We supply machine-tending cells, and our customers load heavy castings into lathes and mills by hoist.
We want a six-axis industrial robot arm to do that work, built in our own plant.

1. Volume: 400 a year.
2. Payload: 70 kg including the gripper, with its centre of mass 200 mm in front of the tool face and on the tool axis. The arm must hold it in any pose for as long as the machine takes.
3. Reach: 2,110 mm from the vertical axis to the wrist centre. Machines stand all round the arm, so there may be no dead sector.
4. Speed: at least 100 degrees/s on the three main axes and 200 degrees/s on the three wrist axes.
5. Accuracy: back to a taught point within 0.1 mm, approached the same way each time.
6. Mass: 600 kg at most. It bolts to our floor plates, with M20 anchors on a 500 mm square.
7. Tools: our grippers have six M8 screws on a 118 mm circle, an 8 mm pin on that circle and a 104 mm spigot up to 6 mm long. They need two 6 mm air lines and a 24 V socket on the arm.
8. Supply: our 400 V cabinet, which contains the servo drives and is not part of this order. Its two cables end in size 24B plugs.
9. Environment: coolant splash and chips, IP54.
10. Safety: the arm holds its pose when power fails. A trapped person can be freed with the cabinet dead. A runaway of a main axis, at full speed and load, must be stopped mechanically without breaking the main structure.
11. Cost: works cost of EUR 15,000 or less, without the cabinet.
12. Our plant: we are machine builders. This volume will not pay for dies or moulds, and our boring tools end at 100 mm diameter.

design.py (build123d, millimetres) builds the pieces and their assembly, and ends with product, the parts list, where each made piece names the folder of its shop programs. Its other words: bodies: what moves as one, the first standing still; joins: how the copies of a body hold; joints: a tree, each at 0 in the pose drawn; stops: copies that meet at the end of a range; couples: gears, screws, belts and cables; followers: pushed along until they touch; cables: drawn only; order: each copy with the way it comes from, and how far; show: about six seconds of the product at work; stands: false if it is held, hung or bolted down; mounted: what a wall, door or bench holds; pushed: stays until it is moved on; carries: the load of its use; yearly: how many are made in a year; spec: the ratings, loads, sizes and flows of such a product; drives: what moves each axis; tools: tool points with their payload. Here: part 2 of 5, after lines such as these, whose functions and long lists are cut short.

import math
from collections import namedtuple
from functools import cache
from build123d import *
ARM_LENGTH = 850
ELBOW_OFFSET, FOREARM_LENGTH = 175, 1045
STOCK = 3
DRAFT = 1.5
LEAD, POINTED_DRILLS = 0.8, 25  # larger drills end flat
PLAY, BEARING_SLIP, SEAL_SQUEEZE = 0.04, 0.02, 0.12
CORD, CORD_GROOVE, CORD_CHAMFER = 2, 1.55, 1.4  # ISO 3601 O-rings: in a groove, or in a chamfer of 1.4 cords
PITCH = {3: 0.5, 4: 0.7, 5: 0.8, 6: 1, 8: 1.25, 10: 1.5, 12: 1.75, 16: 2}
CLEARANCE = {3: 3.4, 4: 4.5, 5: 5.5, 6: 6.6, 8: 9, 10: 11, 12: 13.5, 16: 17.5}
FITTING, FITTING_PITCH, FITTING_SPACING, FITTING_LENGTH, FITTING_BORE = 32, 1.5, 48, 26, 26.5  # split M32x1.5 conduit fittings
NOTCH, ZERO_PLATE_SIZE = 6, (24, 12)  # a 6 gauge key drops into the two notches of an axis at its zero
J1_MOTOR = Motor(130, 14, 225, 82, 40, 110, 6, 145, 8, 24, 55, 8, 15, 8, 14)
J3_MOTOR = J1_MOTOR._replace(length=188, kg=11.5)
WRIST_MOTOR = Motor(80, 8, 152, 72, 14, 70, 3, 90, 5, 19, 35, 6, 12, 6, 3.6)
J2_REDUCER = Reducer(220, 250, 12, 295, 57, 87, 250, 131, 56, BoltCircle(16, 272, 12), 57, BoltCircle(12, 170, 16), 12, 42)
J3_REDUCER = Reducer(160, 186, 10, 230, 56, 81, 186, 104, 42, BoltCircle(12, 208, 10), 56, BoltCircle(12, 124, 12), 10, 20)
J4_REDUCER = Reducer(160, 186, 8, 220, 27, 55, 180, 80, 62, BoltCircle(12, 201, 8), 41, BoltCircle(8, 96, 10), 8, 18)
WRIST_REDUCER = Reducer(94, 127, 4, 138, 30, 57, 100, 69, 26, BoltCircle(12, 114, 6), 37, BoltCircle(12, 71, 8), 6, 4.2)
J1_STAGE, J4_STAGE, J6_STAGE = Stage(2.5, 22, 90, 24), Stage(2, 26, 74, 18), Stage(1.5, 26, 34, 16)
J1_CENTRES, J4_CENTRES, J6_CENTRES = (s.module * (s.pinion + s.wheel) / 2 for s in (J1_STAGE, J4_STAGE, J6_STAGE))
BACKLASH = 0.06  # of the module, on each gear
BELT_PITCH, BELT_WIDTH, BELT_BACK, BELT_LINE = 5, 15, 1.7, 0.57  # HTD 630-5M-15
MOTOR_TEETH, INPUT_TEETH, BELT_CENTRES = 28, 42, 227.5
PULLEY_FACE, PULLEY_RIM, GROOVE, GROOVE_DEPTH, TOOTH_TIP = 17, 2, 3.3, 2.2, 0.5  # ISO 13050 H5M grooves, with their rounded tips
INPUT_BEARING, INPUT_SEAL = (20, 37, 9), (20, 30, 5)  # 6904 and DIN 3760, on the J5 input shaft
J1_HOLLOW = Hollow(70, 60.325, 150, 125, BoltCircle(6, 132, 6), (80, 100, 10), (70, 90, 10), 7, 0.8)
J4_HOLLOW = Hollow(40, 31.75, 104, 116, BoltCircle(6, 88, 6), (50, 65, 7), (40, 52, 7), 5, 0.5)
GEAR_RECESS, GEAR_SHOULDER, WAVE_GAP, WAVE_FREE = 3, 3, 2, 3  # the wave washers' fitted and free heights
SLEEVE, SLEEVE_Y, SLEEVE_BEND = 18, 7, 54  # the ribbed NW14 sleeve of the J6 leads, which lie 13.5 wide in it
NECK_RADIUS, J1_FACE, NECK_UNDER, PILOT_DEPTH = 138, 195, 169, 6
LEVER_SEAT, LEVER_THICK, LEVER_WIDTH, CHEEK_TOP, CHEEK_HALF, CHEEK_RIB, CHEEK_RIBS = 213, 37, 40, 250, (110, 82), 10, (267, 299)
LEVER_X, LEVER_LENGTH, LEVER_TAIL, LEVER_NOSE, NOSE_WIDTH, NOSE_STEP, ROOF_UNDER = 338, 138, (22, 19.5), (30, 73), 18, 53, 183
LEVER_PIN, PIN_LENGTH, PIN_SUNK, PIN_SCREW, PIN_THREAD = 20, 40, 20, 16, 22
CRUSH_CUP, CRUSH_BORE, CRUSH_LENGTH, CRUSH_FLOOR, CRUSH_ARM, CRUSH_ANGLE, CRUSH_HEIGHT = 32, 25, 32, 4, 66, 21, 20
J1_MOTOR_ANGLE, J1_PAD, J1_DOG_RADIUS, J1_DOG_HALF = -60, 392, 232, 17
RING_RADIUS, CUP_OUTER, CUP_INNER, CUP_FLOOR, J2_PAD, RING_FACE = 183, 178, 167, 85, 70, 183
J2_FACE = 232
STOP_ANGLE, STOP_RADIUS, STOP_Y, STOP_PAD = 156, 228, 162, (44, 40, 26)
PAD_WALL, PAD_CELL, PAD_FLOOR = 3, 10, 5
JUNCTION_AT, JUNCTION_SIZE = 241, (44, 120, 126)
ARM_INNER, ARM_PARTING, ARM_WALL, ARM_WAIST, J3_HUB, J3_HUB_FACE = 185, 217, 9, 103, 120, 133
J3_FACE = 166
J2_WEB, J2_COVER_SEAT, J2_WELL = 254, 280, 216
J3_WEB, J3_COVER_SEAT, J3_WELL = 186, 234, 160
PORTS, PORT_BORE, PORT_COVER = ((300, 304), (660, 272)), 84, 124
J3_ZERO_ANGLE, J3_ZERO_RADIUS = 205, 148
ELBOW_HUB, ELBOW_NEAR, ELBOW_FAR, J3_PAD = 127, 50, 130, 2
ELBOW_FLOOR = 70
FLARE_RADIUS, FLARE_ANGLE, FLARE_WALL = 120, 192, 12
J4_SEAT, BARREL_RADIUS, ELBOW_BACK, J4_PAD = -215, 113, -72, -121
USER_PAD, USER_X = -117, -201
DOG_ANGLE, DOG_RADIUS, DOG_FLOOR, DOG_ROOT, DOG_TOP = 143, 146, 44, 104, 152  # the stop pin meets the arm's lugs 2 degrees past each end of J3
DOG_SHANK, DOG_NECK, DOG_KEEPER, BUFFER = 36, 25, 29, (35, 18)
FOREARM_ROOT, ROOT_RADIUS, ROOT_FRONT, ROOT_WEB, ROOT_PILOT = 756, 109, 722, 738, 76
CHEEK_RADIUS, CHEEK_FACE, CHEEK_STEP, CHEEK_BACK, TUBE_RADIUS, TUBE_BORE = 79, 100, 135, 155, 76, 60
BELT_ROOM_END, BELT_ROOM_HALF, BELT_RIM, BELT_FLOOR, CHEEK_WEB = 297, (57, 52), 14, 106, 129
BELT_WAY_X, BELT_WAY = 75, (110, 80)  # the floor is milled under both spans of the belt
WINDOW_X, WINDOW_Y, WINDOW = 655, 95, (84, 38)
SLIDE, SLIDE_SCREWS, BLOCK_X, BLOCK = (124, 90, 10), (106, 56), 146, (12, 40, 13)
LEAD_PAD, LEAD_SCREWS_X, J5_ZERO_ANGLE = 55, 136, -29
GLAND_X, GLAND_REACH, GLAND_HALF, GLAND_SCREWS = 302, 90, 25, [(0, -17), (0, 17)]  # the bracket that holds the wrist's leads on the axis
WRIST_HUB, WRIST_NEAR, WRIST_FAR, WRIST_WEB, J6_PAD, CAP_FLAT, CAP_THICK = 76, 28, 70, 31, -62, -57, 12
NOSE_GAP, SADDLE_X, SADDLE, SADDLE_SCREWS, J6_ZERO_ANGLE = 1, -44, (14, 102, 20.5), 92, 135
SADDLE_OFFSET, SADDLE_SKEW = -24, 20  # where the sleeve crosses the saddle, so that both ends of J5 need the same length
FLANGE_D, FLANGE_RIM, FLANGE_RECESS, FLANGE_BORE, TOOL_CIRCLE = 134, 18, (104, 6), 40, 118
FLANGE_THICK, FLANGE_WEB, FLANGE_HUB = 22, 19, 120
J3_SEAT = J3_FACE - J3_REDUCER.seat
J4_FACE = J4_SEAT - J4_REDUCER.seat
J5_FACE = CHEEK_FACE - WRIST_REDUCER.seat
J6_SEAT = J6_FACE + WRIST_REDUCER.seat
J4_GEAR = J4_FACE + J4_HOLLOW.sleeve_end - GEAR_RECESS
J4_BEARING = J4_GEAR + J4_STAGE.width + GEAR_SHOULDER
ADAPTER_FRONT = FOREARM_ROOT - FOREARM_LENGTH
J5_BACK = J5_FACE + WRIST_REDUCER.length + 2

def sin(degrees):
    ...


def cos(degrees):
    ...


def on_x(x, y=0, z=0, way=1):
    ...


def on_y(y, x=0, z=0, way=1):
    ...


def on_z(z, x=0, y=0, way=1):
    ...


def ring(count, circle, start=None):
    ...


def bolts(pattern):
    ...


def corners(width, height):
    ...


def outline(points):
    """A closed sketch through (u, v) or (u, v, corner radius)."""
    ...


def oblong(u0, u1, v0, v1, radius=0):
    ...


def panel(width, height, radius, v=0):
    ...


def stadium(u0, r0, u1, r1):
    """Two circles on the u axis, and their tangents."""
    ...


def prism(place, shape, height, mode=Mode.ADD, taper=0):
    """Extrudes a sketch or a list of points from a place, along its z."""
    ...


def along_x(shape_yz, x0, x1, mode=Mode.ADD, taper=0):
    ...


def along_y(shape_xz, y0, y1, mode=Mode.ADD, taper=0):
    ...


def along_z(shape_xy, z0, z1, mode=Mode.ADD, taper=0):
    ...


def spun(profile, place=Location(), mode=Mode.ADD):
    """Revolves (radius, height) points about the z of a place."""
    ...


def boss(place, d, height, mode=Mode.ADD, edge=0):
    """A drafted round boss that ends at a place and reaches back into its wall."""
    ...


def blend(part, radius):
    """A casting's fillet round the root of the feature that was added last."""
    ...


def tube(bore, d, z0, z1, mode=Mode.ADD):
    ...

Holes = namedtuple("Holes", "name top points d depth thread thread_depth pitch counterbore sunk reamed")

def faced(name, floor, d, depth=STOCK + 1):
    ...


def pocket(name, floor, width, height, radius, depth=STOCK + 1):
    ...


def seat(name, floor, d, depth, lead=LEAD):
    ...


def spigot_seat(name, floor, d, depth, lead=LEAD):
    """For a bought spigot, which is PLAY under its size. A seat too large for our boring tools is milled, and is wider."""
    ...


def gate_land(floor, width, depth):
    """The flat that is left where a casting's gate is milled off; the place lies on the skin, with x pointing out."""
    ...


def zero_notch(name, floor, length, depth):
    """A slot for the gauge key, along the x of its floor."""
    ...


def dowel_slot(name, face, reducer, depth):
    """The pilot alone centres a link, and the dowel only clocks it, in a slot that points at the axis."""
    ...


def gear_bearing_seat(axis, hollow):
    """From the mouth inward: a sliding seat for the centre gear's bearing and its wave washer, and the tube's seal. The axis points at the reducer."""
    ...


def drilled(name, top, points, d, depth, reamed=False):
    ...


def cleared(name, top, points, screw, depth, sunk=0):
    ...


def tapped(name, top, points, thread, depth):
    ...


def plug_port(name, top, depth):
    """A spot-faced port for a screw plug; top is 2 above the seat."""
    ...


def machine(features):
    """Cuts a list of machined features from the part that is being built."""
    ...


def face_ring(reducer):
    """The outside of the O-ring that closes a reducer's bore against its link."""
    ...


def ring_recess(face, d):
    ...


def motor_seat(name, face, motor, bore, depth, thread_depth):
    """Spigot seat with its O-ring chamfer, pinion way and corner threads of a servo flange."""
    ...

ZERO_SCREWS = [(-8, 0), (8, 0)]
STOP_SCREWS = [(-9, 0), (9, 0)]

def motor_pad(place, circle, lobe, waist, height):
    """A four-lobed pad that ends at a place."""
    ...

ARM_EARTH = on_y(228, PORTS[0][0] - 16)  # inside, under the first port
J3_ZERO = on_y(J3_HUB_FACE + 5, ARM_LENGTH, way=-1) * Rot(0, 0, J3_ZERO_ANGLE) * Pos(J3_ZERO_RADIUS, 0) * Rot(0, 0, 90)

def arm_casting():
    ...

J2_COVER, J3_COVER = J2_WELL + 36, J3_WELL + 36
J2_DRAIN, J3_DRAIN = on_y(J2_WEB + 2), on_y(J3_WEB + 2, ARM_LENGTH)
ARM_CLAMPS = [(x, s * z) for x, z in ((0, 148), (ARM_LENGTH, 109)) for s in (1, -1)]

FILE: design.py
ARM_CUTS = [
    drilled("clamping holes", on_y(286), ARM_CLAMPS[:2], 8, 26),
    drilled("clamping holes", on_y(234), ARM_CLAMPS[2:], 8, 54),
    drilled("clamping holes", on_y(J3_HUB_FACE, way=-1), ARM_CLAMPS[2:], 8, 52),
    gate_land(on_y(ARM_INNER - STOCK - 1, 0, -RING_RADIUS) * Rot(0, 0, 90), 76, 109),
    faced("hub rim", on_y(ARM_INNER, way=-1), 2 * RING_RADIUS + 12),
    zero_notch("J2 zero notch", on_y(ARM_INNER + 4, 195, way=-1), 22, 6),
    pocket("zero plate seat", J3_ZERO, ZERO_PLATE_SIZE[0] + 4, ZERO_PLATE_SIZE[1] + 4, 5),
    zero_notch("J3 zero notch", J3_ZERO * Pos(0, 12, -2) * Rot(0, 0, 90), 22, 6),
    tapped("zero plate screws", J3_ZERO, ZERO_SCREWS, 3, 6),
    faced("earth boss", ARM_EARTH, 26),
    tapped("earth screw", ARM_EARTH, [(0, 0)], 6, 10),
    spigot_seat("J2 output seat", on_y(J2_FACE, way=-1), J2_REDUCER.output, PILOT_DEPTH),
    ring_recess(on_y(J2_FACE, way=-1), face_ring(J2_REDUCER)),
    dowel_slot("J2 dowel slot", on_y(J2_FACE, way=-1), J2_REDUCER, 15),
    spigot_seat("J3 output seat", on_y(J3_FACE, ARM_LENGTH, way=-1), J3_REDUCER.output, PILOT_DEPTH),
    ring_recess(on_y(J3_FACE, ARM_LENGTH, way=-1), face_ring(J3_REDUCER)),
    dowel_slot("J3 dowel slot", on_y(J3_FACE, ARM_LENGTH, way=-1), J3_REDUCER, 13),
    faced("J2 cover seat", on_y(J2_COVER_SEAT), J2_COVER + 20, 30),
    faced("J2 screw face", on_y(J2_WEB), J2_WELL - 12),
    cleared("J2 output screws", on_y(J2_WEB), bolts(J2_REDUCER.output_screws), J2_REDUCER.output_screws.screw, 30),
    tapped("J2 cover screws", on_y(J2_COVER_SEAT), ring(6, J2_COVER - 16), 5, 10),
    faced("J3 cover seat", on_y(J3_COVER_SEAT, ARM_LENGTH), J3_COVER + 6, 30),
    faced("J3 screw face", on_y(J3_WEB, ARM_LENGTH), J3_WELL - 12),
    cleared("J3 output screws", on_y(J3_WEB, ARM_LENGTH), bolts(J3_REDUCER.output_screws), J3_REDUCER.output_screws.screw, 28),
    tapped("J3 cover screws", on_y(J3_COVER_SEAT, ARM_LENGTH), ring(6, J3_COVER - 16), 5, 10),
    *[faced("port cover seat", on_y(y, x), PORT_COVER + 6, 30) for x, y in PORTS],
    *[tapped("port cover screws", on_y(y, x), ring(4, PORT_COVER - 18), 5, 18) for x, y in PORTS],
    plug_port("J2 drain", J2_DRAIN, 26)._replace(counterbore=0, sunk=0),
    plug_port("J3 drain", J3_DRAIN, 24)._replace(counterbore=0, sunk=0),
]


@cache
def make_lower_arm():
    with BuildPart() as part:
        add(arm_casting())
        machine(ARM_CUTS)
    return part.part


# Elbow housing

J4_AXIS = on_x(0, 0, ELBOW_OFFSET)
J4_SEAL = J4_BEARING + J4_HOLLOW.bearing[2] + WAVE_GAP
J4_PAD_FACE = on_x(J4_PAD, -J4_CENTRES, ELBOW_OFFSET)
USER_FOOT = on_y(USER_PAD, USER_X, ELBOW_OFFSET + 14, -1)
USER_SCREWS = [(0, -16), (0, 16)]
HOLDER_FOOT = on_y(ELBOW_FAR, -185, 222)
J4_DRAIN = on_z(ELBOW_OFFSET - 47, J4_PAD - 25, -J4_CENTRES - 14, -1)
LOAD_PAD = ELBOW_OFFSET + 124
DOG_AT = on_y(DOG_ROOT) * Rot(0, 0, -DOG_ANGLE) * Pos(DOG_RADIUS, 0)
DOG_WASHER = DOG_AT * Rot(0, 0, -40) * Pos(DOG_KEEPER, 0)
HOLDER_SCREWS = [(-16, 0), (16, 0)]
ELBOW_CLAMPS = [(-129, 33), bolts(J3_REDUCER.case_screws)[2], bolts(J3_REDUCER.case_screws)[-1]]
ELBOW_EARTH = on_x(ELBOW_BACK, 0, ELBOW_OFFSET + 50) * Rot(0, 0, 90)
ELBOW_WEB = [(ELBOW_NEAR + 8, -44, 42, 132), (-62, -116, 114, 190)]  # sections: y, back, foot and top
BARREL = [(0, J4_SEAT - STOCK), (BARREL_RADIUS + 2, J4_SEAT - STOCK), (BARREL_RADIUS, -150, 40), (58, ELBOW_BACK - 4, 20), (34, ELBOW_BACK + STOCK), (0, ELBOW_BACK + STOCK)]


def pinion_bulge(face, length):
    """The bulge round a wrist pinion, its square motor pad, and the two small bosses on the pad's edge."""
    spun([(0, -length), (30, -length + 3, 20), (39, -length + 26, 30), (40, 0), (0, 0)], face)
    half = WRIST_MOTOR.frame / 2 + 2
    prism(face * Pos(0, 0, STOCK), oblong(-half, half, -half, half, 5), -13 - STOCK)
    for v in (-20, 20):
        boss(face * on_x(-half - 1, v, -9, -1), 13, 14, edge=1)


def flare(inset):
    """The front wall's hollow sweep from the J4 seat, and its run on round the hub."""
    reach, radius, hub = ELBOW_HUB + FLARE_RADIUS, FLARE_RADIUS + inset, ELBOW_HUB - inset
    cx, cz, front = reach * cos(FLARE_ANGLE), reach * sin(FLARE_ANGLE), J4_SEAT - STOCK + inset
    start = (front, cz + math.sqrt(radius**2 - (front - cx) ** 2))
    meet, end = ((hub * cos(a), hub * sin(a)) for a in (FLARE_ANGLE, 260 if inset else 440))
    rear = [(200, -140), (200, 260)] if inset else [(-48, 154), (-84, 240)]
    with BuildSketch() as sketch:
        with BuildLine():
            RadiusArc(start, meet, radius)
            ThreePointArc(meet, (hub * cos(240), hub * sin(240)), end)
            Polyline(end, *rear, (front, rear[-1][1]), start)
        make_face()
        if not inset:
            fillet(sketch.vertices().sort_by_distance((*rear[0], 0))[0], 70)
    return sketch.sketch


@cache
def elbow_casting():
    front = J4_SEAT - STOCK
    with BuildPart() as part:
        along_y(flare(0), ELBOW_NEAR, ELBOW_FAR)
        draft(part.faces() - part.faces().filter_by(Plane.XZ), Plane(on_y(ELBOW_NEAR)), DRAFT)
        along_y(flare(0), ELBOW_NEAR, -80, taper=1)
        with BuildSketch(Plane.YZ.offset(-250)):
            with BuildLine():
                rim = Spline((ELBOW_NEAR, -90), (42, -30), (26, 12), (-14, 50), (-44, 68), (-76, 104))
                Polyline(rim @ 1, (-76, ELBOW_OFFSET), (0, 250), (140, 250), (140, -140), (ELBOW_NEAR, -140), rim @ 0)
            make_face()
        extrude(amount=400, mode=Mode.INTERSECT)
        with BuildPart(mode=Mode.SUBTRACT) as hollow:  # behind the front wall, round the web that runs from the barrel to the J3 motor's pad
            along_y(panel(700, 700, 0), -90, ELBOW_NEAR)
            loft([on_y(y, way=-1) * oblong(-260, back, low, top, 34) for y, back, low, top in ELBOW_WEB], ruled=True, mode=Mode.SUBTRACT)
            blend(hollow, 12)
            along_y(flare(FLARE_WALL), -90, ELBOW_NEAR, Mode.INTERSECT)
        face = [f for f in part.faces().filter_by(Plane.XZ) if abs(f.center().Y - ELBOW_NEAR) < 0.01][0]
        fillet([e for e in face.edges() if e.center().X > -70], 4)  # round the hub and up the back
        spun(BARREL, J4_AXIS)
        with BuildPart() as pad:
            along_y(disc(2 * ELBOW_HUB - 40), ELBOW_NEAR, ELBOW_NEAR + 10)
            motor_pad(on_y(J3_PAD - STOCK, way=-1), J3_MOTOR.circle, 30, 138, 56)
            blend(pad, 6)
        pinion_bulge(J4_PAD_FACE, 62)
        boss(J4_DRAIN, 22, 26, edge=1)
        along_z([(J4_SEAT + 3, 0, 300), (J4_SEAT + 4, -45, 8), (-153, -45, 8), (-152, 0, 300), (-153, 45, 8), (J4_SEAT + 4, 45, 8)], ELBOW_OFFSET + 90, LOAD_PAD + 5)  # load pad
        blend(part, 4)
        along_x([(-50, LOAD_PAD + 1.6), (0, LOAD_PAD + 2.8), (50, LOAD_PAD + 1.6), (50, LOAD_PAD + 9), (-50, LOAD_PAD + 9)], -220, -140, Mode.SUBTRACT)  # its stock is drafted
        prism(USER_FOOT, oblong(-11, 11, -28, 28, 6), -22, taper=-DRAFT)
        blend(part, 2)
        prism(HOLDER_FOOT, oblong(-28, 28, -12, 12, 6), -12)
        boss(on_y(-94, -152, 104, -1), 22, 50, edge=2)
        blend(part, 3)
        boss(ELBOW_EARTH * Pos(0, 0, STOCK), 20, 18)
        along_y(Rot(0, 0, J3_ZERO_ANGLE + 90) * oblong(ELBOW_HUB - 8, ELBOW_HUB + 8, -15, 15, 3), 106, ELBOW_FAR - 1)  # J3 zero tab
        add([elbow_room(), elbow_pocket()], mode=Mode.SUBTRACT)
    return part.part


@cache
def elbow_pocket():
    """Lightens the side plate from the arm's side. It leaves a ribbed boss for the stop pin, which ties the barrel to the hub."""
    with BuildPart() as hollow:
        along_y([(-204, 80, 8), (-160, 56, 40), (-128, 22, 7), (-100, 100, 120), (-20, 129, 7), (-57, 146, 20), (-93, 229, 8), (-144, 229, 6), (-144, 202, 6), (-204, 202, 8)], ELBOW_FLOOR, ELBOW_FAR + 5)
        fillet(hollow.edges().group_by(Axis.Y)[0], 5)
        spun(BARREL, J4_AXIS, Mode.SUBTRACT)
        top, foot, r = STOCK, ELBOW_FLOOR - DOG_ROOT, DOG_SHANK / 2 + 14
        spun([(0, top), (r, top, 4), (r + 1, foot, 8), (r + 12, foot), (r + 12, foot - 5), (0, foot - 5)], DOG_AT, Mode.SUBTRACT)
        boss(DOG_WASHER * Pos(0, 0, STOCK), 22, 2 - foot + STOCK, Mode.SUBTRACT, 2)
        prism(DOG_AT * Pos(4, 0, -2), oblong(-7, 7, -110, 110), foot, Mode.SUBTRACT, -DRAFT)  # a rib in line with the blow
        spun([(0, DOG_FLOOR - DOG_ROOT + STOCK), (DOG_SHANK / 2 - STOCK - 1, DOG_FLOOR - DOG_ROOT + STOCK, 4), (DOG_SHANK / 2 - STOCK, 10), (0, 10)], DOG_AT)
    return hollow.part


@cache
def elbow_room():
    """The J3 and J4 gear rooms."""
    with BuildPart() as room:
        pilot, back = J3_REDUCER.pilot / 2 - STOCK, J3_FACE - J3_REDUCER.length - 2
        spun([(0, J3_PAD - 10), (26, J3_PAD - 10), (27, 18), (46, 22, 4), (50, back, 5), (pilot, back, 2), (pilot, J3_SEAT + STOCK), (J3_REDUCER.flange / 2 - 1, J3_SEAT + STOCK),
              (J3_REDUCER.flange / 2, ELBOW_FAR + 8), (0, ELBOW_FAR + 8)], on_y(0))
        pilot = J4_REDUCER.pilot / 2 - STOCK
        with BuildPart():
            spun([(46, J4_BEARING - 6), (pilot - 2.5, J4_BEARING - 6), (pilot - 3, J4_BEARING + 6, 6), (54, -94, 6), (47, -94, 3)], J4_AXIS)
            along_y(oblong(-140, -80, 80, 280), -120, -40, Mode.SUBTRACT)
            spun([(0, DOG_FLOOR - DOG_ROOT - 14), (DOG_SHANK / 2 + 16, DOG_FLOOR - DOG_ROOT - 14, 14), (DOG_SHANK / 2 + 16, 0), (0, 0)], DOG_AT, Mode.SUBTRACT)  # metal round the stop pin
        spun([(0, J4_SEAT - 10), (pilot, J4_SEAT - 10), (pilot - 2, J4_BEARING, 4), (46, J4_BEARING + 2), (42, J4_BEARING - STOCK), (19, J4_BEARING - STOCK), (18, -90), (0, -90)], J4_AXIS)
        spun([(0, J4_GEAR - 14), (16, J4_GEAR - 14), (32, J4_GEAR - 4), (32, J4_PAD - 16), (24, J4_PAD - 10), (24, J4_PAD + 10), (0, J4_PAD + 10)], on_x(0, -J4_CENTRES, ELBOW_OFFSET))
    return room.part


J4_SEAT_FACE = on_x(J4_SEAT, 0, ELBOW_OFFSET, -1)
J3_FILL, J4_FILL = on_y(ELBOW_NEAR, 0, -87, -1), on_y(-94, -152, 104, -1)
J4_VENT = on_z(LOAD_PAD, -182)
GLAND_FACE = on_x(ELBOW_BACK, 0, ELBOW_OFFSET)
ELBOW_CUTS = [
    faced("J3 case seat", on_y(J3_SEAT), J3_REDUCER.flange + 4, ELBOW_FAR + 1 - J3_SEAT),
    seat("J3 case pilot", on_y(J3_FACE - J3_REDUCER.length - 1), J3_REDUCER.pilot, J3_REDUCER.length + 1 - J3_REDUCER.seat),
    tapped("J3 case screws", on_y(J3_SEAT), bolts(J3_REDUCER.case_screws), J3_REDUCER.case_screws.screw, 23),
    zero_notch("J3 zero notch", on_y(ELBOW_FAR - 11) * Rot(0, 0, -J3_ZERO_ANGLE - 90) * Pos(ELBOW_HUB + 8, 0), 14, 12),
    faced("stop pin land", DOG_AT, DOG_SHANK + 2, ELBOW_FAR + 1 - DOG_ROOT),
    faced("keeper land", DOG_WASHER, 29),
    seat("stop pin seat", DOG_AT * Pos(0, 0, DOG_FLOOR - DOG_ROOT), DOG_SHANK, DOG_ROOT - DOG_FLOOR, 0),
    tapped("keeper screw", DOG_WASHER, [(0, 0)], 6, 13),
    drilled("clamping holes", on_y(ELBOW_NEAR, way=-1), ELBOW_CLAMPS, 7, 60),
    tapped("conduit holder screws", HOLDER_FOOT, HOLDER_SCREWS, 6, 12),
    pocket("J3 motor pad", on_y(J3_PAD, way=-1), 142, 142, 12),
    *motor_seat("J3 motor", on_y(J3_PAD, way=-1), J3_MOTOR, 60, 20, 18),
    plug_port("J3 fill", J3_FILL, 15),
    plug_port("J4 fill", J4_FILL, 56),
    tapped("socket bracket screws", USER_FOOT, USER_SCREWS, 6, 12),
    tapped("dress holes", J4_PAD_FACE * on_x(-WRIST_MOTOR.frame / 2 - 3, 0, -9, -1), [(-20, 0), (20, 0)], 4, 4),
    pocket("J4 case seat", J4_SEAT_FACE * Pos(6, 0), 256, 256, 12),
    seat("J4 case pilot", J4_SEAT_FACE * Pos(0, 0, J4_REDUCER.seat - J4_REDUCER.length - 1), J4_REDUCER.pilot, J4_REDUCER.length + 1 - J4_REDUCER.seat),
    *gear_bearing_seat(on_x(J4_BEARING, 0, ELBOW_OFFSET, -1), J4_HOLLOW),
    faced("tube way", on_x(J4_SEAL + 20, 0, ELBOW_OFFSET, -1), J4_HOLLOW.tube + 4, 13),
    tapped("J4 case screws", J4_SEAT_FACE, bolts(J4_REDUCER.case_screws), J4_REDUCER.case_screws.screw, 19),
    pocket("J4 motor pad", J4_PAD_FACE, 88, 88, 10, 50),
    *motor_seat("J4 motor", J4_PAD_FACE, WRIST_MOTOR, 60, 18, 9.5),
    faced("gland face", GLAND_FACE, 90),
    Holes("gland thread", GLAND_FACE, [(0, 0)], FITTING - FITTING_PITCH, 38, FITTING, 14, FITTING_PITCH, 0, 0, False),
    plug_port("J4 drain", J4_DRAIN, 26),
    pocket("load pad", J4_VENT, 80, 106, 10),
    zero_notch("J4 zero notch", J4_VENT * Pos(-27, 0, -4), 24, 4),
    faced("earth boss", ELBOW_EARTH, 26),
    tapped("earth screw", ELBOW_EARTH, [(0, 0)], 6, 10),
    plug_port("J4 vent", J4_VENT, 42)._replace(counterbore=0, sunk=0),
    tapped("load pad holes", J4_VENT, corners(36, 64), 8, 14),
]


@cache
def make_elbow_housing():
    with BuildPart() as part:
        add(elbow_casting())
        machine(ELBOW_CUTS)
    return part.part


# Forearm

def belt_outline(outset):
    """The belt room, or a line that far outside it: round at the wrist, and with two round corners behind the motor."""
    front, back, end = BELT_ROOM_HALF[0] + outset, BELT_ROOM_HALF[1] + outset, BELT_ROOM_END + outset
    with BuildSketch() as sketch:
        with BuildLine():
            FilletPolyline((0, -front), (end, -back), (end, back), (0, front), radius=14 + outset)
            ThreePointArc((0, front), (-front, 0), (0, -front))
        make_face()
    return sketch.sketch


COVER_SCREWS = [(-BELT_ROOM_HALF[0] - 7.5, 0), (BELT_ROOM_END + 7.5, 0)] + [
    (x, s * (BELT_ROOM_HALF[0] + 7.5 + (BELT_ROOM_HALF[1] - BELT_ROOM_HALF[0]) * x / BELT_ROOM_END)) for x in (0, 90, 180, 270) for s in (1, -1)]
WINDOW_FACE, WINDOW_SCREWS = on_y(WINDOW_Y, WINDOW_X), corners(WINDOW[0], WINDOW[1] + 12)  # a key reaches the J4 screws, and a hand the wrist's leads
J5_PLUGS = [on_y(CHEEK_WEB, -31, z) for z in (-31, 31)]  # fill and vent
CHEEK_INSIDE = 96
SCOOP = [(-100, CHEEK_FACE - STOCK), (88, CHEEK_FACE - STOCK, 90), (360, -91)]


@cache
def forearm_room():
    """The tube's bore, the motor pocket and the belt room."""
    with BuildPart() as room:
        spun([(0, 150), (TUBE_BORE - 1, 150, 20), (TUBE_BORE, 320, 200), (TUBE_BORE + 10, 500, 900), (80, ROOT_WEB - STOCK, 12),
              (ROOT_PILOT / 2 - STOCK, ROOT_WEB - STOCK), (ROOT_PILOT / 2 - STOCK, FOREARM_ROOT + 10), (0, FOREARM_ROOT + 10)], on_x(0))
        along_y(oblong(146, 300, -54, 54, 44), -10, BELT_FLOOR - 14)
        along_z([(292, 20), (480, 20), (480, 50, 6), (346, 121, 6), (334, 121, 4), (334, CHEEK_INSIDE, 4), (292, CHEEK_INSIDE, 4)], -50, 50)
        along_y(oblong(BELT_CENTRES - 46, BELT_CENTRES + 46, -43, 43, 6), 50, CHEEK_BACK)
        along_y(belt_outline(0), CHEEK_WEB + STOCK, CHEEK_BACK + 10)
        along_y(oblong(114, BELT_ROOM_END - 2, -50, 50, 26), BELT_FLOOR + STOCK, CHEEK_BACK)
        spun([(0, 90), (WRIST_REDUCER.pilot / 2 - STOCK, 90), (WRIST_REDUCER.pilot / 2 - STOCK - 1, J5_BACK - STOCK), (12, J5_BACK - STOCK), (12, CHEEK_BACK), (0, CHEEK_BACK)], on_y(0))
        prism(WINDOW_FACE * Pos(0, 0, 10), panel(*WINDOW, 16), -45)
    return room.part

@cache
def forearm_casting():
    root = FOREARM_ROOT + STOCK
    with BuildPart() as part:
        with BuildPart():  # cheek
            along_y(stadium(0, CHEEK_RADIUS, 480, 61), 0, CHEEK_BACK)
            along_z([(-100, -10), (560, -10), (560, 20), (345, CHEEK_STEP, 60), (-100, CHEEK_STEP)], -100, 100, Mode.INTERSECT)
            along_y(belt_outline(BELT_RIM), CHEEK_STEP - 1, CHEEK_BACK + STOCK)  # rim of the belt room
        spun([(0, 100), (TUBE_RADIUS - 8, 100), (TUBE_RADIUS, 300, 900), (TUBE_RADIUS + 3, 500, 2000), (91, ROOT_FRONT - 6, 16), (ROOT_RADIUS, ROOT_FRONT, 3), (ROOT_RADIUS, root), (0, root)], on_x(0))
        blend(part, 6)
        along_z([*SCOOP, (360, -120), (-100, -120)], -100, 100, Mode.SUBTRACT)
        blend(part, 4)
        along_y(oblong(LEAD_SCREWS_X - 10, LEAD_SCREWS_X + 10, -23, 23, 9), CHEEK_FACE, LEAD_PAD, taper=DRAFT)
        blend(part, 4)
        along_y(Rot(0, 0, J5_ZERO_ANGLE) * oblong(88, 108, -9, 9, 3), CHEEK_FACE + 4, 72, taper=DRAFT)  # J5 zero lug
        blend(part, 3)
        along_y(oblong(354, 374, -31, 31, 9.5), -62, -TUBE_RADIUS - 4)  # dress pads
        blend(part, 3)
        for way in (1, -1):
            along_z(oblong(322, 340, -15, 33, 8.5), way * 62, way * (TUBE_RADIUS + 3))
            blend(part, 3)
        prism(WINDOW_FACE * Pos(0, 0, STOCK), panel(WINDOW[0] + 24, WINDOW[1] + 28, 14), -30)
        along_y([(ROOT_FRONT - 8, 84), (ROOT_FRONT + 2, 130, 5), (FOREARM_ROOT - 4, 130, 5), (FOREARM_ROOT - 2, 84)], -18, 18)  # J4 zero lug
        add(forearm_room(), mode=Mode.SUBTRACT)
    return part.part


ROOT_FACE = on_x(FOREARM_ROOT)
GLAND_FOOT, FOREARM_EARTH = on_y(CHEEK_INSIDE, GLAND_X, way=-1), on_y(CHEEK_INSIDE, GLAND_X + 2, way=-1)
FOREARM_CUTS = [
    pocket("root face", ROOT_FACE, 230, 230, 12),
    seat("root pilot", on_x(ROOT_WEB - STOCK - 1), ROOT_PILOT, FOREARM_ROOT - ROOT_WEB + STOCK + 1),
    cleared("J4 output screws", ROOT_FACE, bolts(J4_REDUCER.output_screws), J4_REDUCER.output_screws.screw, 24),
    dowel_slot("J4 dowel slot", ROOT_FACE, J4_REDUCER, 12),
    faced("screw face inside the root", on_x(ROOT_WEB, way=-1), 118),
    faced("J5 case seat", on_y(CHEEK_FACE, way=-1), WRIST_REDUCER.flange + 6, 8),
    seat("J5 case pilot", on_y(J5_BACK, way=-1), WRIST_REDUCER.pilot, J5_BACK - CHEEK_FACE),
    seat("J5 input bearing", on_y(J5_BACK + INPUT_BEARING[2] + 0.5, way=-1), INPUT_BEARING[1] + BEARING_SLIP, INPUT_BEARING[2] + 0.5, 0.5),
    tapped("J5 case screws", on_y(CHEEK_FACE, way=-1), bolts(WRIST_REDUCER.case_screws), WRIST_REDUCER.case_screws.screw, 17),
    zero_notch("J5 zero notch", on_y(76, way=-1) * Rot(0, 0, J5_ZERO_ANGLE) * Pos(98, 0), 28, 5),
    zero_notch("J4 zero notch", on_x(FOREARM_ROOT - 16, 0, 132) * Rot(0, 0, 90), 14, 14),
    tapped("lead bracket screws", on_y(LEAD_PAD, LEAD_SCREWS_X, way=-1), [(0, -13), (0, 13)], 5, 12),
    tapped("earth screw", FOREARM_EARTH, [(0, 0)], 6, 10),
    tapped("gland bracket screws", GLAND_FOOT, GLAND_SCREWS, 5, 11),
    tapped("dress holes", on_y(-TUBE_RADIUS - 4, 364, way=-1), [(0, -21), (0, 21)], 6, 7),
    *[tapped("dress holes", on_z(way * (TUBE_RADIUS + 3), 331, 9, way), [(0, -15), (0, 15)], 6, 7) for way in (1, -1)],
    pocket("cover face", on_y(CHEEK_BACK, 120), 410, 170, 12),
    faced("belt room floor", on_y(CHEEK_WEB), 2 * BELT_ROOM_HALF[0] - 4),
    pocket("belt way", on_y(CHEEK_WEB, BELT_WAY_X), *BELT_WAY, 12),
    seat("J5 input seal", on_y(CHEEK_WEB - 7), INPUT_SEAL[1], 7, 0.5),
    *[plug_port("J5 fill and vent", place, 19)._replace(counterbore=0, sunk=0) for place in J5_PLUGS],
    pocket("slide floor", on_y(BELT_FLOOR, 207), 174, 98, 12, CHEEK_WEB + STOCK + 1 - BELT_FLOOR),
    pocket("window face", WINDOW_FACE, WINDOW[0] + 32, WINDOW[1] + 36, 10),
    tapped("window cover screws", WINDOW_FACE, WINDOW_SCREWS, 4, 9),
    tapped("slide screws", on_y(BELT_FLOOR, BELT_CENTRES), corners(*SLIDE_SCREWS), 5, 12),
    tapped("tension block screws", on_y(BELT_FLOOR, BLOCK_X), [(0, -13), (0, 13)], 5, 11),
    tapped("belt cover screws", on_y(CHEEK_BACK), COVER_SCREWS, 4, 10),
]


@cache
def make_forearm():
    with BuildPart() as part:
        add(forearm_casting())
        machine(FOREARM_CUTS)
    return part.part


# Wrist body

J6_PAD_FACE = on_x(J6_PAD, -J6_CENTRES)
J6_SEAT_FACE = on_x(J6_SEAT, way=-1)
J6_FILL = on_y(-J6_CENTRES - 44, -88, 0, -1)
J6_VENT = on_y(69, -102)
J6_ZERO = on_x(J6_SEAT) * Rot(0, 0, J6_ZERO_ANGLE) * Pos(WRIST_REDUCER.flange / 2, 0)
J5_NOSE = J5_FACE + WRIST_REDUCER.nose_at - NOSE_GAP
CAP_SHOULDER = CAP_FLAT - 1
CAP_SCREWS = [(58 * cos(a), 58 * sin(a)) for a in (-120, -45, 45, 120)]


@cache
def wrist_casting():
    barrel = WRIST_REDUCER.flange / 2
    with BuildPart() as part:
        spun([(0, J6_SEAT - STOCK), (barrel, J6_SEAT - STOCK), (barrel, -112, 30), (50, J6_PAD - 6, 10), (0, J6_PAD - 4)], on_x(0))
        spun([(0, WRIST_NEAR - STOCK), (WRIST_HUB, WRIST_NEAR - STOCK), (WRIST_HUB, WRIST_FAR, 3), (0, WRIST_FAR)], on_y(0))
        along_y([(-118, -58), (-20, -72), (-20, 72), (-118, 58)], WRIST_NEAR - 2, 40)  # ribs from barrel to hub
        along_z([(-120, 30), (-40, 30), (-40, WRIST_FAR - 2), (-120, 52)], -42, 42)
        pinion_bulge(J6_PAD_FACE, 62)
        boss(J6_FILL, 20, 16, edge=1)
        blend(part, 2)
        boss(J6_VENT, 22, 20, edge=1)
        prism(J6_ZERO * Pos(0, 0, -STOCK), [(-12, -12), (6, -7, 2), (6, 7, 2), (-12, 12)], 17)  # J6 zero lug
        add(wrist_room(), mode=Mode.SUBTRACT)
    return part.part


@cache
def wrist_room():
    """The J6 gear room and the recess for the J5 reducer's nose."""
    with BuildPart() as room:
        pilot = WRIST_REDUCER.pilot / 2 - STOCK
        spun([(0, J6_SEAT - 10), (pilot, J6_SEAT - 10), (pilot - 1, -112, 6), (33, -100, 6), (32, -78, 4), (14, -72), (0, -72)], on_x(0))
        spun([(0, -44), (20, -44, 4), (21, 10), (0, 10)], J6_PAD_FACE)
        spun([(0, J5_FACE + STOCK), (44, J5_FACE + STOCK), (46, J5_NOSE + STOCK), (63, J5_NOSE + STOCK, 1), (64, WRIST_FAR + 8), (0, WRIST_FAR + 8)], on_y(0))
    return room.part


WRIST_CUTS = [
    faced("J6 case seat", J6_SEAT_FACE, WRIST_REDUCER.flange + 18),
    zero_notch("J6 zero notch", J6_ZERO * Pos(9, 0, 12) * Rot(180, 0, 0), 14, 12),
    seat("J6 case pilot", J6_SEAT_FACE * Pos(0, 0, -13), WRIST_REDUCER.pilot, 13),
    tapped("J6 case screws", J6_SEAT_FACE, bolts(WRIST_REDUCER.case_screws), WRIST_REDUCER.case_screws.screw, 17),
    faced("J5 nose recess", on_y(J5_NOSE), WRIST_REDUCER.nose + 5, WRIST_FAR + 1 - J5_NOSE),
    zero_notch("J5 zero notch", on_y(WRIST_FAR - 6) * Rot(0, 0, -J5_ZERO_ANGLE) * Pos(WRIST_HUB - 4, 0), 20, 7),
    seat("J5 output seat", on_y(J5_FACE), WRIST_REDUCER.output, J5_NOSE - J5_FACE, 0.5),
    dowel_slot("J5 dowel slot", on_y(J5_FACE), WRIST_REDUCER, 7),
    pocket("cap face", on_y(WRIST_NEAR, CAP_SHOULDER + 70, way=-1), 140, 180, 10, 6),
    faced("screw well", on_y(WRIST_WEB, way=-1), 90, WRIST_WEB - WRIST_NEAR),
    cleared("J5 output screws", on_y(WRIST_WEB, way=-1), bolts(WRIST_REDUCER.output_screws), WRIST_REDUCER.output_screws.screw, 14),
    tapped("cap screws", on_y(WRIST_NEAR, way=-1), CAP_SCREWS, 5, 11),
    plug_port("J6 vent", J6_VENT, 38),
    plug_port("J6 fill", J6_FILL, 22),
    tapped("dress holes", J6_PAD_FACE * on_x(-WRIST_MOTOR.frame / 2 - 3, 0, -9, -1), [(-20, 0), (20, 0)], 4, 4),
    pocket("J6 motor pad", J6_PAD_FACE, 92, 92, 10),
    *motor_seat("J6 motor", J6_PAD_FACE, WRIST_MOTOR, 48, 48, 10),
]


@cache
def make_wrist_body():
    with BuildPart() as part:
        add(wrist_casting())
        machine(WRIST_CUTS)
    return part.part


# Gears, pulleys and other turned or milled pieces

def gear_outline(module, teeth):
    """Involute teeth of 20 degrees, with a tooth on +x."""
    pitch = module * teeth / 2
    base, tip, root = pitch * cos(20), pitch + module, pitch - 1.25 * module
    involute = lambda r: math.degrees(math.sqrt(r * r - base * base) / base - math.acos(base / r))
    half = lambda r: math.degrees((math.pi / 2 - BACKLASH) * module / 2 / pitch) + involute(pitch) - involute(r)
    start = max(base, root + 0.3 * module)
    flank = [(r, half(r)) for r in (start + (tip - start) * (k / 5) ** 1.3 for k in range(6))]
    foot = (root, flank[0][1] + math.degrees(0.12 * module / root))
    with BuildSketch() as sketch:
        with BuildLine():
            for k in range(teeth):
                at = lambda r, a: (r * cos(a + 360 * k / teeth), r * sin(a + 360 * k / teeth))
                for s in (1, -1):
                    Spline(*[at(r, s * a) for r, a in flank])
                    Line(at(foot[0], s * foot[1]), at(flank[0][0], s * flank[0][1]))
                ThreePointArc(at(tip, -flank[-1][1]), at(tip, 0), at(tip, flank[-1][1]))
                ThreePointArc(at(*foot), at(root, 180 / teeth), at(root, 360 / teeth - foot[1]))
        make_face()
    return sketch.sketch


def keyed_bore(shaft, key, key_top, z0, z1):
    """A chamfered bore with its keyway to DIN 6885."""
    r = shaft / 2
    spun([(0, z0), (r + 0.5, z0), (r, z0 + 0.5), (r, z1 - 0.5), (r + 0.5, z1), (0, z1)], mode=Mode.SUBTRACT)
    along_z(oblong(0, key_top + 0.3, -key / 2, key / 2), z0, z1, Mode.SUBTRACT)


# Keyed wheels stand on their outer face, in which the end washer may be sunk; the hub is on top
Keyed = namedtuple("Keyed", "module teeth width hub length shaft key key_top sunk", defaults=(0,))
WASHER_WELL = 28
INPUT_SHAFT = (16, 5, 10)
J1_PINION = Keyed(J1_STAGE.module, J1_STAGE.pinion, J1_STAGE.width + 3, 42, 69, J1_MOTOR.shaft, J1_MOTOR.key, J1_MOTOR.key_top)
WRIST_SHAFT = (WRIST_MOTOR.shaft, WRIST_MOTOR.key, WRIST_MOTOR.key_top)
J4_PINION = Keyed(J4_STAGE.module, J4_STAGE.pinion, J4_STAGE.width + 2, 34, 33, *WRIST_SHAFT)
J6_PINION = Keyed(J6_STAGE.module, J6_STAGE.pinion, J6_STAGE.width + 2, 31, 33, *WRIST_SHAFT)
J6_WHEEL = Keyed(J6_STAGE.module, J6_STAGE.wheel, J6_STAGE.width, 28, 30, *INPUT_SHAFT, 4)
MOTOR_PULLEY = Keyed(BELT_PITCH / math.pi, MOTOR_TEETH, PULLEY_FACE, 31, 38, *WRIST_SHAFT, 6)
INPUT_PULLEY = Keyed(BELT_PITCH / math.pi, INPUT_TEETH, PULLEY_FACE + PULLEY_RIM, 30, 20, *INPUT_SHAFT, 6)


def wheel_bore(wheel):
    keyed_bore(wheel.shaft, wheel.key, wheel.key_top, wheel.sunk, wheel.length)
    if wheel.sunk:
        tube(0, WASHER_WELL, 0, wheel.sunk, Mode.SUBTRACT)


def keyed_gear(g):
    with BuildPart() as part:
        along_z(gear_outline(g.module, g.teeth), 0, g.width)
        tube(0, g.hub, g.width, g.length)
        wheel_bore(g)
    return part.part


@cache
def make_j1_pinion():
    return keyed_gear(J1_PINION)


@cache
def make_j4_pinion():
    return keyed_gear(J4_PINION)


@cache
def make_j6_pinion():
    return keyed_gear(J6_PINION)


@cache
def make_j6_wheel():
    return keyed_gear(J6_WHEEL)


def pulley_radius(p):
    return p.module * p.teeth / 2 - BELT_LINE


def groove_centre(p):
    return pulley_radius(p) - GROOVE_DEPTH + GROOVE / 2


def pulley_rim(p):
    """The two pulleys have their rims on opposite sides of the belt."""
    return (p.width, p.width + PULLEY_RIM) if p is MOTOR_PULLEY else (0, PULLEY_RIM)


def pulley_teeth(p):
    return (0, p.width) if p is MOTOR_PULLEY else (PULLEY_RIM, p.width)


def pulley(p):
    radius, (z0, z1) = pulley_radius(p), pulley_teeth(p)
    with BuildPart() as part:
        with BuildSketch(Plane.XY.offset(z0)) as teeth:
            Circle(radius)
            with PolarLocations(groove_centre(p), p.teeth):
                Circle(GROOVE / 2, mode=Mode.SUBTRACT)
            fillet(teeth.vertices(), TOOTH_TIP)
        extrude(amount=z1 - z0)
        tube(0, 2 * radius + 7, *pulley_rim(p))
        tube(0, p.hub, p.width, p.length)
        wheel_bore(p)
    return part.part


@cache
def make_motor_pulley():
    return pulley(MOTOR_PULLEY)


@cache
def make_input_pulley():
    return pulley(INPUT_PULLEY)


def centre_gear_holes(stage, hollow):
    return [cleared("sleeve screws", on_z(stage.width), bolts(hollow.screws), hollow.screws.screw, stage.width, 7)]


def journal_radius(hollow):
    """To m5, for the bearing's inner ring."""
    return hollow.bearing[0] / 2 + 0.01


def centre_gear_profile(stage, hollow, radius):
    bore, journal, top = hollow.tube / 2 + 2, journal_radius(hollow), stage.width + GEAR_SHOULDER + hollow.bearing[2]
    return [(bore, GEAR_RECESS), (hollow.sleeve / 2, GEAR_RECESS), (hollow.sleeve / 2, 0.5), (hollow.sleeve / 2 + 0.5, 0), (radius, 0), (radius, stage.width), (journal + 2.5, stage.width),
            (journal + 2.5, stage.width + GEAR_SHOULDER), (journal, stage.width + GEAR_SHOULDER), (journal, top - 0.5), (journal - 0.5, top), (bore, top)]


def centre_gear(stage, hollow):
    with BuildPart() as part:
        spun(centre_gear_profile(stage, hollow, stage.module * (stage.wheel / 2 + 2)))
        along_z(gear_outline(stage.module, stage.wheel), -1, 60, Mode.INTERSECT)
        machine(centre_gear_holes(stage, hollow))
    return part.part


@cache
def make_j1_centre_gear():
    return centre_gear(J1_STAGE, J1_HOLLOW)


@cache
def make_j4_centre_gear():
    return centre_gear(J4_STAGE, J4_HOLLOW)


TUBE_FLANGE, J1_TUBE_LENGTH, J4_TUBE_LENGTH, SPIGOT = (106, 6), 208, 186, (ROOT_PILOT, 8)
J1_TUBE_PROFILE = [(J1_HOLLOW.bore / 2, 0), (TUBE_FLANGE[0] / 2, 0), (TUBE_FLANGE[0] / 2, TUBE_FLANGE[1]), (J1_HOLLOW.tube / 2 + 1 - PLAY / 2, TUBE_FLANGE[1]), (J1_HOLLOW.tube / 2 + 1 - PLAY / 2, 28),
                   (J1_HOLLOW.tube / 2, 30), (J1_HOLLOW.tube / 2, J1_TUBE_LENGTH - 4), (J1_HOLLOW.tube / 2 - 2, J1_TUBE_LENGTH), (J1_HOLLOW.bore / 2, J1_TUBE_LENGTH)]
J1_TUBE_HOLES = [cleared("flange screws", on_z(0, way=-1), ring(4, 92), 6, TUBE_FLANGE[1] + 1)]
J4_TUBE_PROFILE = [(J4_HOLLOW.bore / 2, 0), (J4_HOLLOW.tube / 2 + 0.04, 0), (J4_HOLLOW.tube / 2 + 0.04, 27), (J4_HOLLOW.tube / 2 - 0.05, 29), (J4_HOLLOW.tube / 2 - 0.05, J4_TUBE_LENGTH - 4),
                   (J4_HOLLOW.tube / 2 - 1.5, J4_TUBE_LENGTH), (J4_HOLLOW.bore / 2, J4_TUBE_LENGTH)]


@cache
def make_j1_cable_tube():
    with BuildPart() as part:
        spun(J1_TUBE_PROFILE)
        machine(J1_TUBE_HOLES)
    return part.part


@cache
def make_j4_cable_tube():
    with BuildPart() as part:
        spun(J4_TUBE_PROFILE)
    return part.part


ADAPTER_WEB = J4_FACE - ADAPTER_FRONT
ADAPTER_THICK, ADAPTER_SKIRT = ADAPTER_WEB + J4_REDUCER.nose_at - 1, ADAPTER_WEB + J4_REDUCER.flange_at - 11
ADAPTER_PROFILE = [(J4_HOLLOW.tube / 2, 0.5 - SPIGOT[1]), (J4_HOLLOW.tube / 2 + 0.5, -SPIGOT[1]), (SPIGOT[0] / 2 - 1, -SPIGOT[1]), ((SPIGOT[0] - PLAY) / 2, 1 - SPIGOT[1]), ((SPIGOT[0] - PLAY) / 2, 0),
                   (ROOT_RADIUS - 1, 0), (ROOT_RADIUS, 1), (ROOT_RADIUS, ADAPTER_SKIRT - 2), (ROOT_RADIUS - 2, ADAPTER_SKIRT), (J4_REDUCER.nose / 2 + 2, ADAPTER_SKIRT),
                   (J4_REDUCER.nose / 2 + 2, ADAPTER_THICK), (J4_REDUCER.output / 2 + LEAD, ADAPTER_THICK),
                   (J4_REDUCER.output / 2, ADAPTER_THICK - LEAD), (J4_REDUCER.output / 2, ADAPTER_WEB), (face_ring(J4_REDUCER) / 2, ADAPTER_WEB),
                   (face_ring(J4_REDUCER) / 2, ADAPTER_WEB - CORD_GROOVE), (J4_HOLLOW.tube / 2, ADAPTER_WEB - CORD_GROOVE)]
ADAPTER_CLIP = [Rot(0, 0, turn) * on_x(ROOT_RADIUS, 0, 19) for turn in (-97, -103)]
ADAPTER_HOLES = [
    cleared("J4 output screws", on_z(0, way=-1), bolts(J4_REDUCER.output_screws), J4_REDUCER.output_screws.screw, ADAPTER_WEB + 1),
    dowel_slot("J4 dowel slot", on_z(0, way=-1), J4_REDUCER, ADAPTER_WEB + 1),
    *[tapped("cable clip hole", place, [(0, 0)], 4, 8) for place in ADAPTER_CLIP],
]


@cache
def make_forearm_adapter():
    with BuildPart() as part:
        spun(ADAPTER_PROFILE)
        machine(ADAPTER_HOLES)
    return part.part


# The tool face is z = 0, and the reducer lies above it
FLANGE_PROFILE = [(FLANGE_BORE / 2, FLANGE_RECESS[1] + LEAD), (FLANGE_BORE / 2 + LEAD, FLANGE_RECESS[1]), (FLANGE_RECESS[0] / 2, FLANGE_RECESS[1]), (FLANGE_RECESS[0] / 2, 0.5), (FLANGE_RECESS[0] / 2 + 0.5, 0),
                  (FLANGE_D / 2 - 1, 0), (FLANGE_D / 2, 1), (FLANGE_D / 2, FLANGE_RIM - 1), (FLANGE_D / 2 - 1, FLANGE_RIM), (FLANGE_HUB / 2, FLANGE_RIM), (FLANGE_HUB / 2, FLANGE_THICK),
                  (WRIST_REDUCER.output / 2 + 0.5, FLANGE_THICK), (WRIST_REDUCER.output / 2, FLANGE_THICK - 0.5),
                  (WRIST_REDUCER.output / 2, FLANGE_WEB), (FLANGE_BORE / 2, FLANGE_WEB)]
FLANGE_SUNK = 8.5  # the screw heads lie under the floor of the tool's pilot recess
FLANGE_HOLES = [
    cleared("J6 output screws", on_z(FLANGE_RECESS[1], way=-1), bolts(WRIST_REDUCER.output_screws), WRIST_REDUCER.output_screws.screw, FLANGE_WEB, FLANGE_SUNK),
    tapped("tool screws", on_z(0, way=-1), ring(6, TOOL_CIRCLE), 8, 11),
    drilled("tool dowel", on_z(0, way=-1), [(TOOL_CIRCLE / 2, 0)], 8, 12, True),
    tapped("cable clip holes", on_z(0, way=-1), corners(TOOL_CIRCLE * cos(60), TOOL_CIRCLE * sin(60)), 4, 8),
    dowel_slot("J6 dowel slot", on_z(FLANGE_WEB), WRIST_REDUCER, 5.5),
    zero_notch("J6 zero notch", on_z(FLANGE_RIM - 8) * Rot(0, 0, J6_ZERO_ANGLE) * Pos(FLANGE_D / 2 + 3, 0), 14, 8),
]


@cache
def make_tool_flange():
    with BuildPart() as part:
        spun(FLANGE_PROFILE)
        machine(FLANGE_HOLES)
    return part.part


CAP_WELL = (87, 9)  # over the heads of the J5 output screws
CAP_PROFILE = [(0, CAP_WELL[1]), (CAP_WELL[0] / 2, CAP_WELL[1]), (CAP_WELL[0] / 2, 0), (WRIST_HUB - 1, 0), (WRIST_HUB - 1, CAP_THICK - 5), (WRIST_HUB - 6, CAP_THICK), (0, CAP_THICK)]
CAP_PLUG = on_z(CAP_THICK, -6, -52)
SADDLE_SPOTS = [(SADDLE_X, s * SADDLE_SCREWS / 2) for s in (1, -1)]
CAP_CUTS = [
    pocket("flat beside the J6 motor pad", on_z(-0.5, CAP_FLAT - 19), 40, 130, 10, CAP_THICK + 1),
    cleared("cap screws", on_z(CAP_THICK), CAP_SCREWS, 5, CAP_THICK + 1, 5.5),
    plug_port("screw well vent", CAP_PLUG, 16),
    tapped("saddle screws", on_z(CAP_THICK), SADDLE_SPOTS, 4, CAP_THICK + 2),
]


@cache
def make_wrist_cap():
    with BuildPart() as part:
        spun(CAP_PROFILE)
        machine(CAP_CUTS)
    return part.part


SADDLE_FOOT, SADDLE_RIB = 6, (1.4, 0.7)
SADDLE_WAY = Pos(0, SADDLE_OFFSET) * Rot(0, 0, SADDLE_SKEW)


def sleeve_way(at, play):
    """The section of the saddle's tunnel at a place along the sleeve."""
    return SADDLE_WAY * on_x(at) * panel(SLEEVE + 2 * play, 2 * SLEEVE + 2 * min(play, 0.2), SLEEVE / 2 - 1)


@cache
def make_lead_saddle():
    """Stands on the cap at z = 0. A rib holds the sleeve by one of its grooves without squeezing it, and the tunnel flares to both mouths."""
    thick, length, height = SADDLE
    with BuildPart() as part:
        along_z(panel(thick, length, 6), 0, height)
        hump = [(-length, SADDLE_FOOT), (SADDLE_OFFSET - 17, SADDLE_FOOT), (SADDLE_OFFSET - 17, height, 3), (SADDLE_OFFSET + 18, height, 8), (length / 2 - 12, SADDLE_FOOT, 8), (length, SADDLE_FOOT)]
        along_x([*hump, (length, 0), (-length, 0)], -thick, thick, Mode.INTERSECT)
        for s in (1, -1):
            loft([sleeve_way(s * at, play) for at, play in ((SADDLE_RIB[0] / 2, 0.2), (5, 0.6), (9, 1.8), (14, 4.4))], mode=Mode.SUBTRACT)
        loft([sleeve_way(s * SADDLE_RIB[0], -SADDLE_RIB[1]) for s in (1, -1)], mode=Mode.SUBTRACT)
        machine([cleared("saddle screws", on_z(SADDLE_FOOT), [(0, v) for _, v in SADDLE_SPOTS], 4, SADDLE_FOOT + 1)])
    return part.part


SLIDE_CUTS = [
    seat("motor spigot", on_z(-0.5), WRIST_MOTOR.spigot, SLIDE[2] + 0.5),
    *[pocket("tension slot", on_z(-0.5, u, v), 11, 5.5, 2.7, SLIDE[2] + 1) for u, v in corners(*SLIDE_SCREWS)],
    tapped("motor screws", on_z(SLIDE[2]), ring(4, WRIST_MOTOR.circle), WRIST_MOTOR.screw, SLIDE[2] + 2),
]


@cache
def make_motor_slide():
    """Carries the J5 motor; z = 0 is its top, away from the motor."""
    with BuildPart() as part:
        along_z(oblong(-SLIDE[0] / 2, SLIDE[0] / 2, -SLIDE[1] / 2, SLIDE[1] / 2, 8), 0, SLIDE[2])
        machine(SLIDE_CUTS)
    return part.part


JACK_HEIGHT = 6
BLOCK_HOLES = [cleared("block screws", on_z(BLOCK[2]), [(0, -13), (0, 13)], 5, BLOCK[2] + 1), tapped("jack screw", on_x(-BLOCK[0] / 2, 0, JACK_HEIGHT, -1), [(0, 0)], 5, BLOCK[0] + 2)]


@cache
def make_tension_block():
    with BuildPart() as part:
        along_z(oblong(-BLOCK[0] / 2, BLOCK[0] / 2, -BLOCK[1] / 2, BLOCK[1] / 2, 2), 0, BLOCK[2])
        machine(BLOCK_HOLES)
    return part.part


STOP_PAD_CUTS = [
    cleared("pad screws", on_z(STOP_PAD[2]), STOP_SCREWS, 6, STOP_PAD[2] + 1, STOP_PAD[2] - PAD_FLOOR),
    *[pocket("crush cell", on_z(STOP_PAD[2] - PAD_WALL, 0, s * ((STOP_PAD[0] - PAD_CELL) / 2 - PAD_WALL), -1), STOP_PAD[1] - 2 * PAD_WALL, PAD_CELL, 4.8, STOP_PAD[2] - PAD_WALL) for s in (1, -1)],
]


@cache
def make_stop_pad():
    """Soft aluminium with two cells open to the back. Its 930 mm2 of wall bear the J2 drive's peak, 41 kN, without a set. In a runaway they give way
    at about 100 kN, and take the 1.2 kJ of the stretched arm with its load at full speed in 12 of the 15 above the screws' heads. It is then changed."""
    with BuildPart() as part:
        along_z(panel(STOP_PAD[1], STOP_PAD[0], 2), 0, STOP_PAD[2])
        machine(STOP_PAD_CUTS)
    return part.part


LEVER_CUTS = [
    drilled("pivot", on_y(LEVER_TAIL[1], 0, LEVER_WIDTH / 2), [(0, 0)], LEVER_PIN, LEVER_TAIL[1] + 5, True),
    *[pocket("flank of the nose", on_z((LEVER_WIDTH + way * NOSE_WIDTH) / 2, 25 - LEVER_LENGTH, NOSE_STEP + 16, way), 76, 32, 10, (LEVER_WIDTH - NOSE_WIDTH) / 2 + 1) for way in (1, -1)],
]


def lever_outline():
    """Seen from the side, with the pivot at u = 0 and the nose toward -u."""
    (nose, height), (tail, thick) = LEVER_NOSE, LEVER_TAIL
    return outline([(-LEVER_LENGTH, 0, 2), (tail, 0, 2), (tail, thick, 2), (-22, thick, 12), (-38, LEVER_THICK, 10), (-78, LEVER_THICK, 16), (nose - LEVER_LENGTH, height, 4), (-LEVER_LENGTH, height, 2)])


@cache
def make_stop_lever():
    """The turret's dog swings it, so that J1 is stopped at 181 degrees both ways. Wherever it is left, its nose lies 19 deep in the dog's path,
    and the dog meets it at a pressure angle of 35 degrees or less. A runaway puts 80 kN on the nose: 550 MPa, where the steel yields at 750."""
    with BuildPart() as part:
        along_z(lever_outline(), 0, LEVER_WIDTH)
        machine(LEVER_CUTS)
    return part.part


DOG_LENGTH = DOG_ROOT - DOG_FLOOR
PIN_PROFILE = [(0, 0), (DOG_SHANK / 2 - 1, 0), ((DOG_SHANK - PLAY) / 2, 1), ((DOG_SHANK - PLAY) / 2, DOG_LENGTH), (DOG_NECK / 2 + 2, DOG_LENGTH), (DOG_NECK / 2 + 0.6, DOG_LENGTH + 2), (DOG_NECK / 2, DOG_LENGTH + 5),
               (DOG_NECK / 2, DOG_TOP - DOG_FLOOR - 1), (DOG_NECK / 2 - 1, DOG_TOP - DOG_FLOOR), (0, DOG_TOP - DOG_FLOOR)]


@cache
def make_stop_pin():
    """The J3 stop, of quenched and tempered bar. Its buffer takes a hit at teaching speed, and the drive's peak, 27 kN, leaves it straight. In a runaway its neck
    bends at 2.2 kN m and takes the 540 J of the forearm with its load in 14 degrees, which spares the castings. It is then changed."""
    with BuildPart() as part:
        spun(PIN_PROFILE)
    return part.part


CRUSH_PROFILE = [(CLEARANCE[5] / 2, 0), (CRUSH_CUP / 2 - 0.5, 0), (CRUSH_CUP / 2, 0.5), (CRUSH_CUP / 2, CRUSH_LENGTH), (CRUSH_BORE / 2, CRUSH_LENGTH), (CRUSH_BORE / 2, CRUSH_FLOOR), (CLEARANCE[5] / 2, CRUSH_FLOOR)]


@cache
def make_crush_cup():
    """Bears the J1 drive's peak, 45 kN here, once its rim has bedded in. In a runaway its wall folds at a steady 135 kN over 18.5, which takes the 2.5 kJ
    of the stretched arm with its load at full speed in 11 degrees of J1. It is then changed."""
    with BuildPart() as part:
        spun(CRUSH_PROFILE)
    return part.part


# Sheet pieces. A flange rises on the side that its angle points to, with its outer face at reach;
# its outline and holes are (along the bend, height over the underside). With way -1 it is bent down.
Sheet = namedtuple("Sheet", "thick base holes flanges windows", defaults=((), ()))
Flange = namedtuple("Flange", "angle reach span shape holes way", defaults=((), 1))
Cutout = namedtuple("Cutout", "u v d thread pitch", defaults=(0, 0))


def cutouts(points, d):
    return [Cutout(u, v, d) for u, v in points]


def threads(points, d, pitch=None):
    return [Cutout(u, v, d, d, pitch or PITCH[d]) for u, v in points]


def folded(s):
    """Bends have an inside radius of one thickness."""
    t = s.thick
    with BuildPart() as part:
        with BuildSketch():
            add(s.base)
            for window in s.windows:
                add(window, mode=Mode.SUBTRACT)
            for hole in s.holes:
                with Locations((hole.u, hole.v)):
                    Circle(hole.d / 2, mode=Mode.SUBTRACT)
        extrude(amount=t)
        for f in s.flanges:
            turn, (v0, v1) = Rot(0, 0, f.angle) * (Location() if f.way > 0 else Pos(0, 0, t) * Rot(180, 0, 0)), f.span
            root = turn * on_x(f.reach - 2 * t) * oblong(v0, v1, 0, t).face()
            revolve(root, (turn * on_y(0, f.reach - 2 * t, 2 * t, -1)).z_axis, 90)
            prism(turn * on_x(f.reach - t), [(v0, 2 * t), (v1, 2 * t), *f.shape], t)
            for hole in f.holes:
                spun([(0, -1), (hole.d / 2, -1), (hole.d / 2, t + 1), (0, t + 1)], turn * on_x(f.reach - t, hole.u, hole.v), Mode.SUBTRACT)
    return part.part


def disc(d):
    with BuildSketch() as sketch:
        Circle(d / 2)
    return sketch.sketch


def upright(span, height, radius=3):
    return [(span[1], height, radius), (span[0], height, radius)]


SOCKET_ROWS, SOCKET_SCREWS, SOCKET_WINDOW = (32, -32), corners(130, 32), (112, 35)  # Han 24B bulkhead housings
EARTH_STUD, AIR_THREAD = (96, -36), (12, 1)
CLAMP_SPOT, CLAMP_DEPTH, CLAMP_HOLE, CLAMP_WEB, CLAMP_SCREWS = (-28, 0), 125, 56, -80, [(-92, -22), (-92, 22)]  # the harness clamp, behind the connector plate
BOARD_SIZE, BOARD_THICK, BOARD_SCREWS, STANDOFF = (100, 70), 1.6, corners(90, 60), 8
STANDOFF_HOLE, CLINCH_HOLE = 4.2, 5.4
FITTINGS = [(0, -FITTING_SPACING / 2), (0, FITTING_SPACING / 2)]
CONDUIT_SPOTS = [(v, u) for u, v in FITTINGS]
BOX_DEPTH, BOX_WIDTH, BOX_HEIGHT = JUNCTION_SIZE
JUNCTION_MID = J1_PAD + BOX_HEIGHT / 2
JUNCTION_ENTRY, JUNCTION_BOARD, LID_SCREWS, LID_SCREW_DEPTH = 22, 12, (-18, 18), 18
RELEASE_SOCKET, RELEASE_HOLE, BOX_GLAND, BOX_GLAND_LENGTH = -42, 12, 16, 22
USER_SOCKET, USER_AIR, USER_REACH = (-6, 50), [(42, 22), (42, 60)], 15
LEAD_REACH, LEAD_EYE, EYE_HOLE = 45, (50, LEAD_PAD - SLEEVE_Y), 22
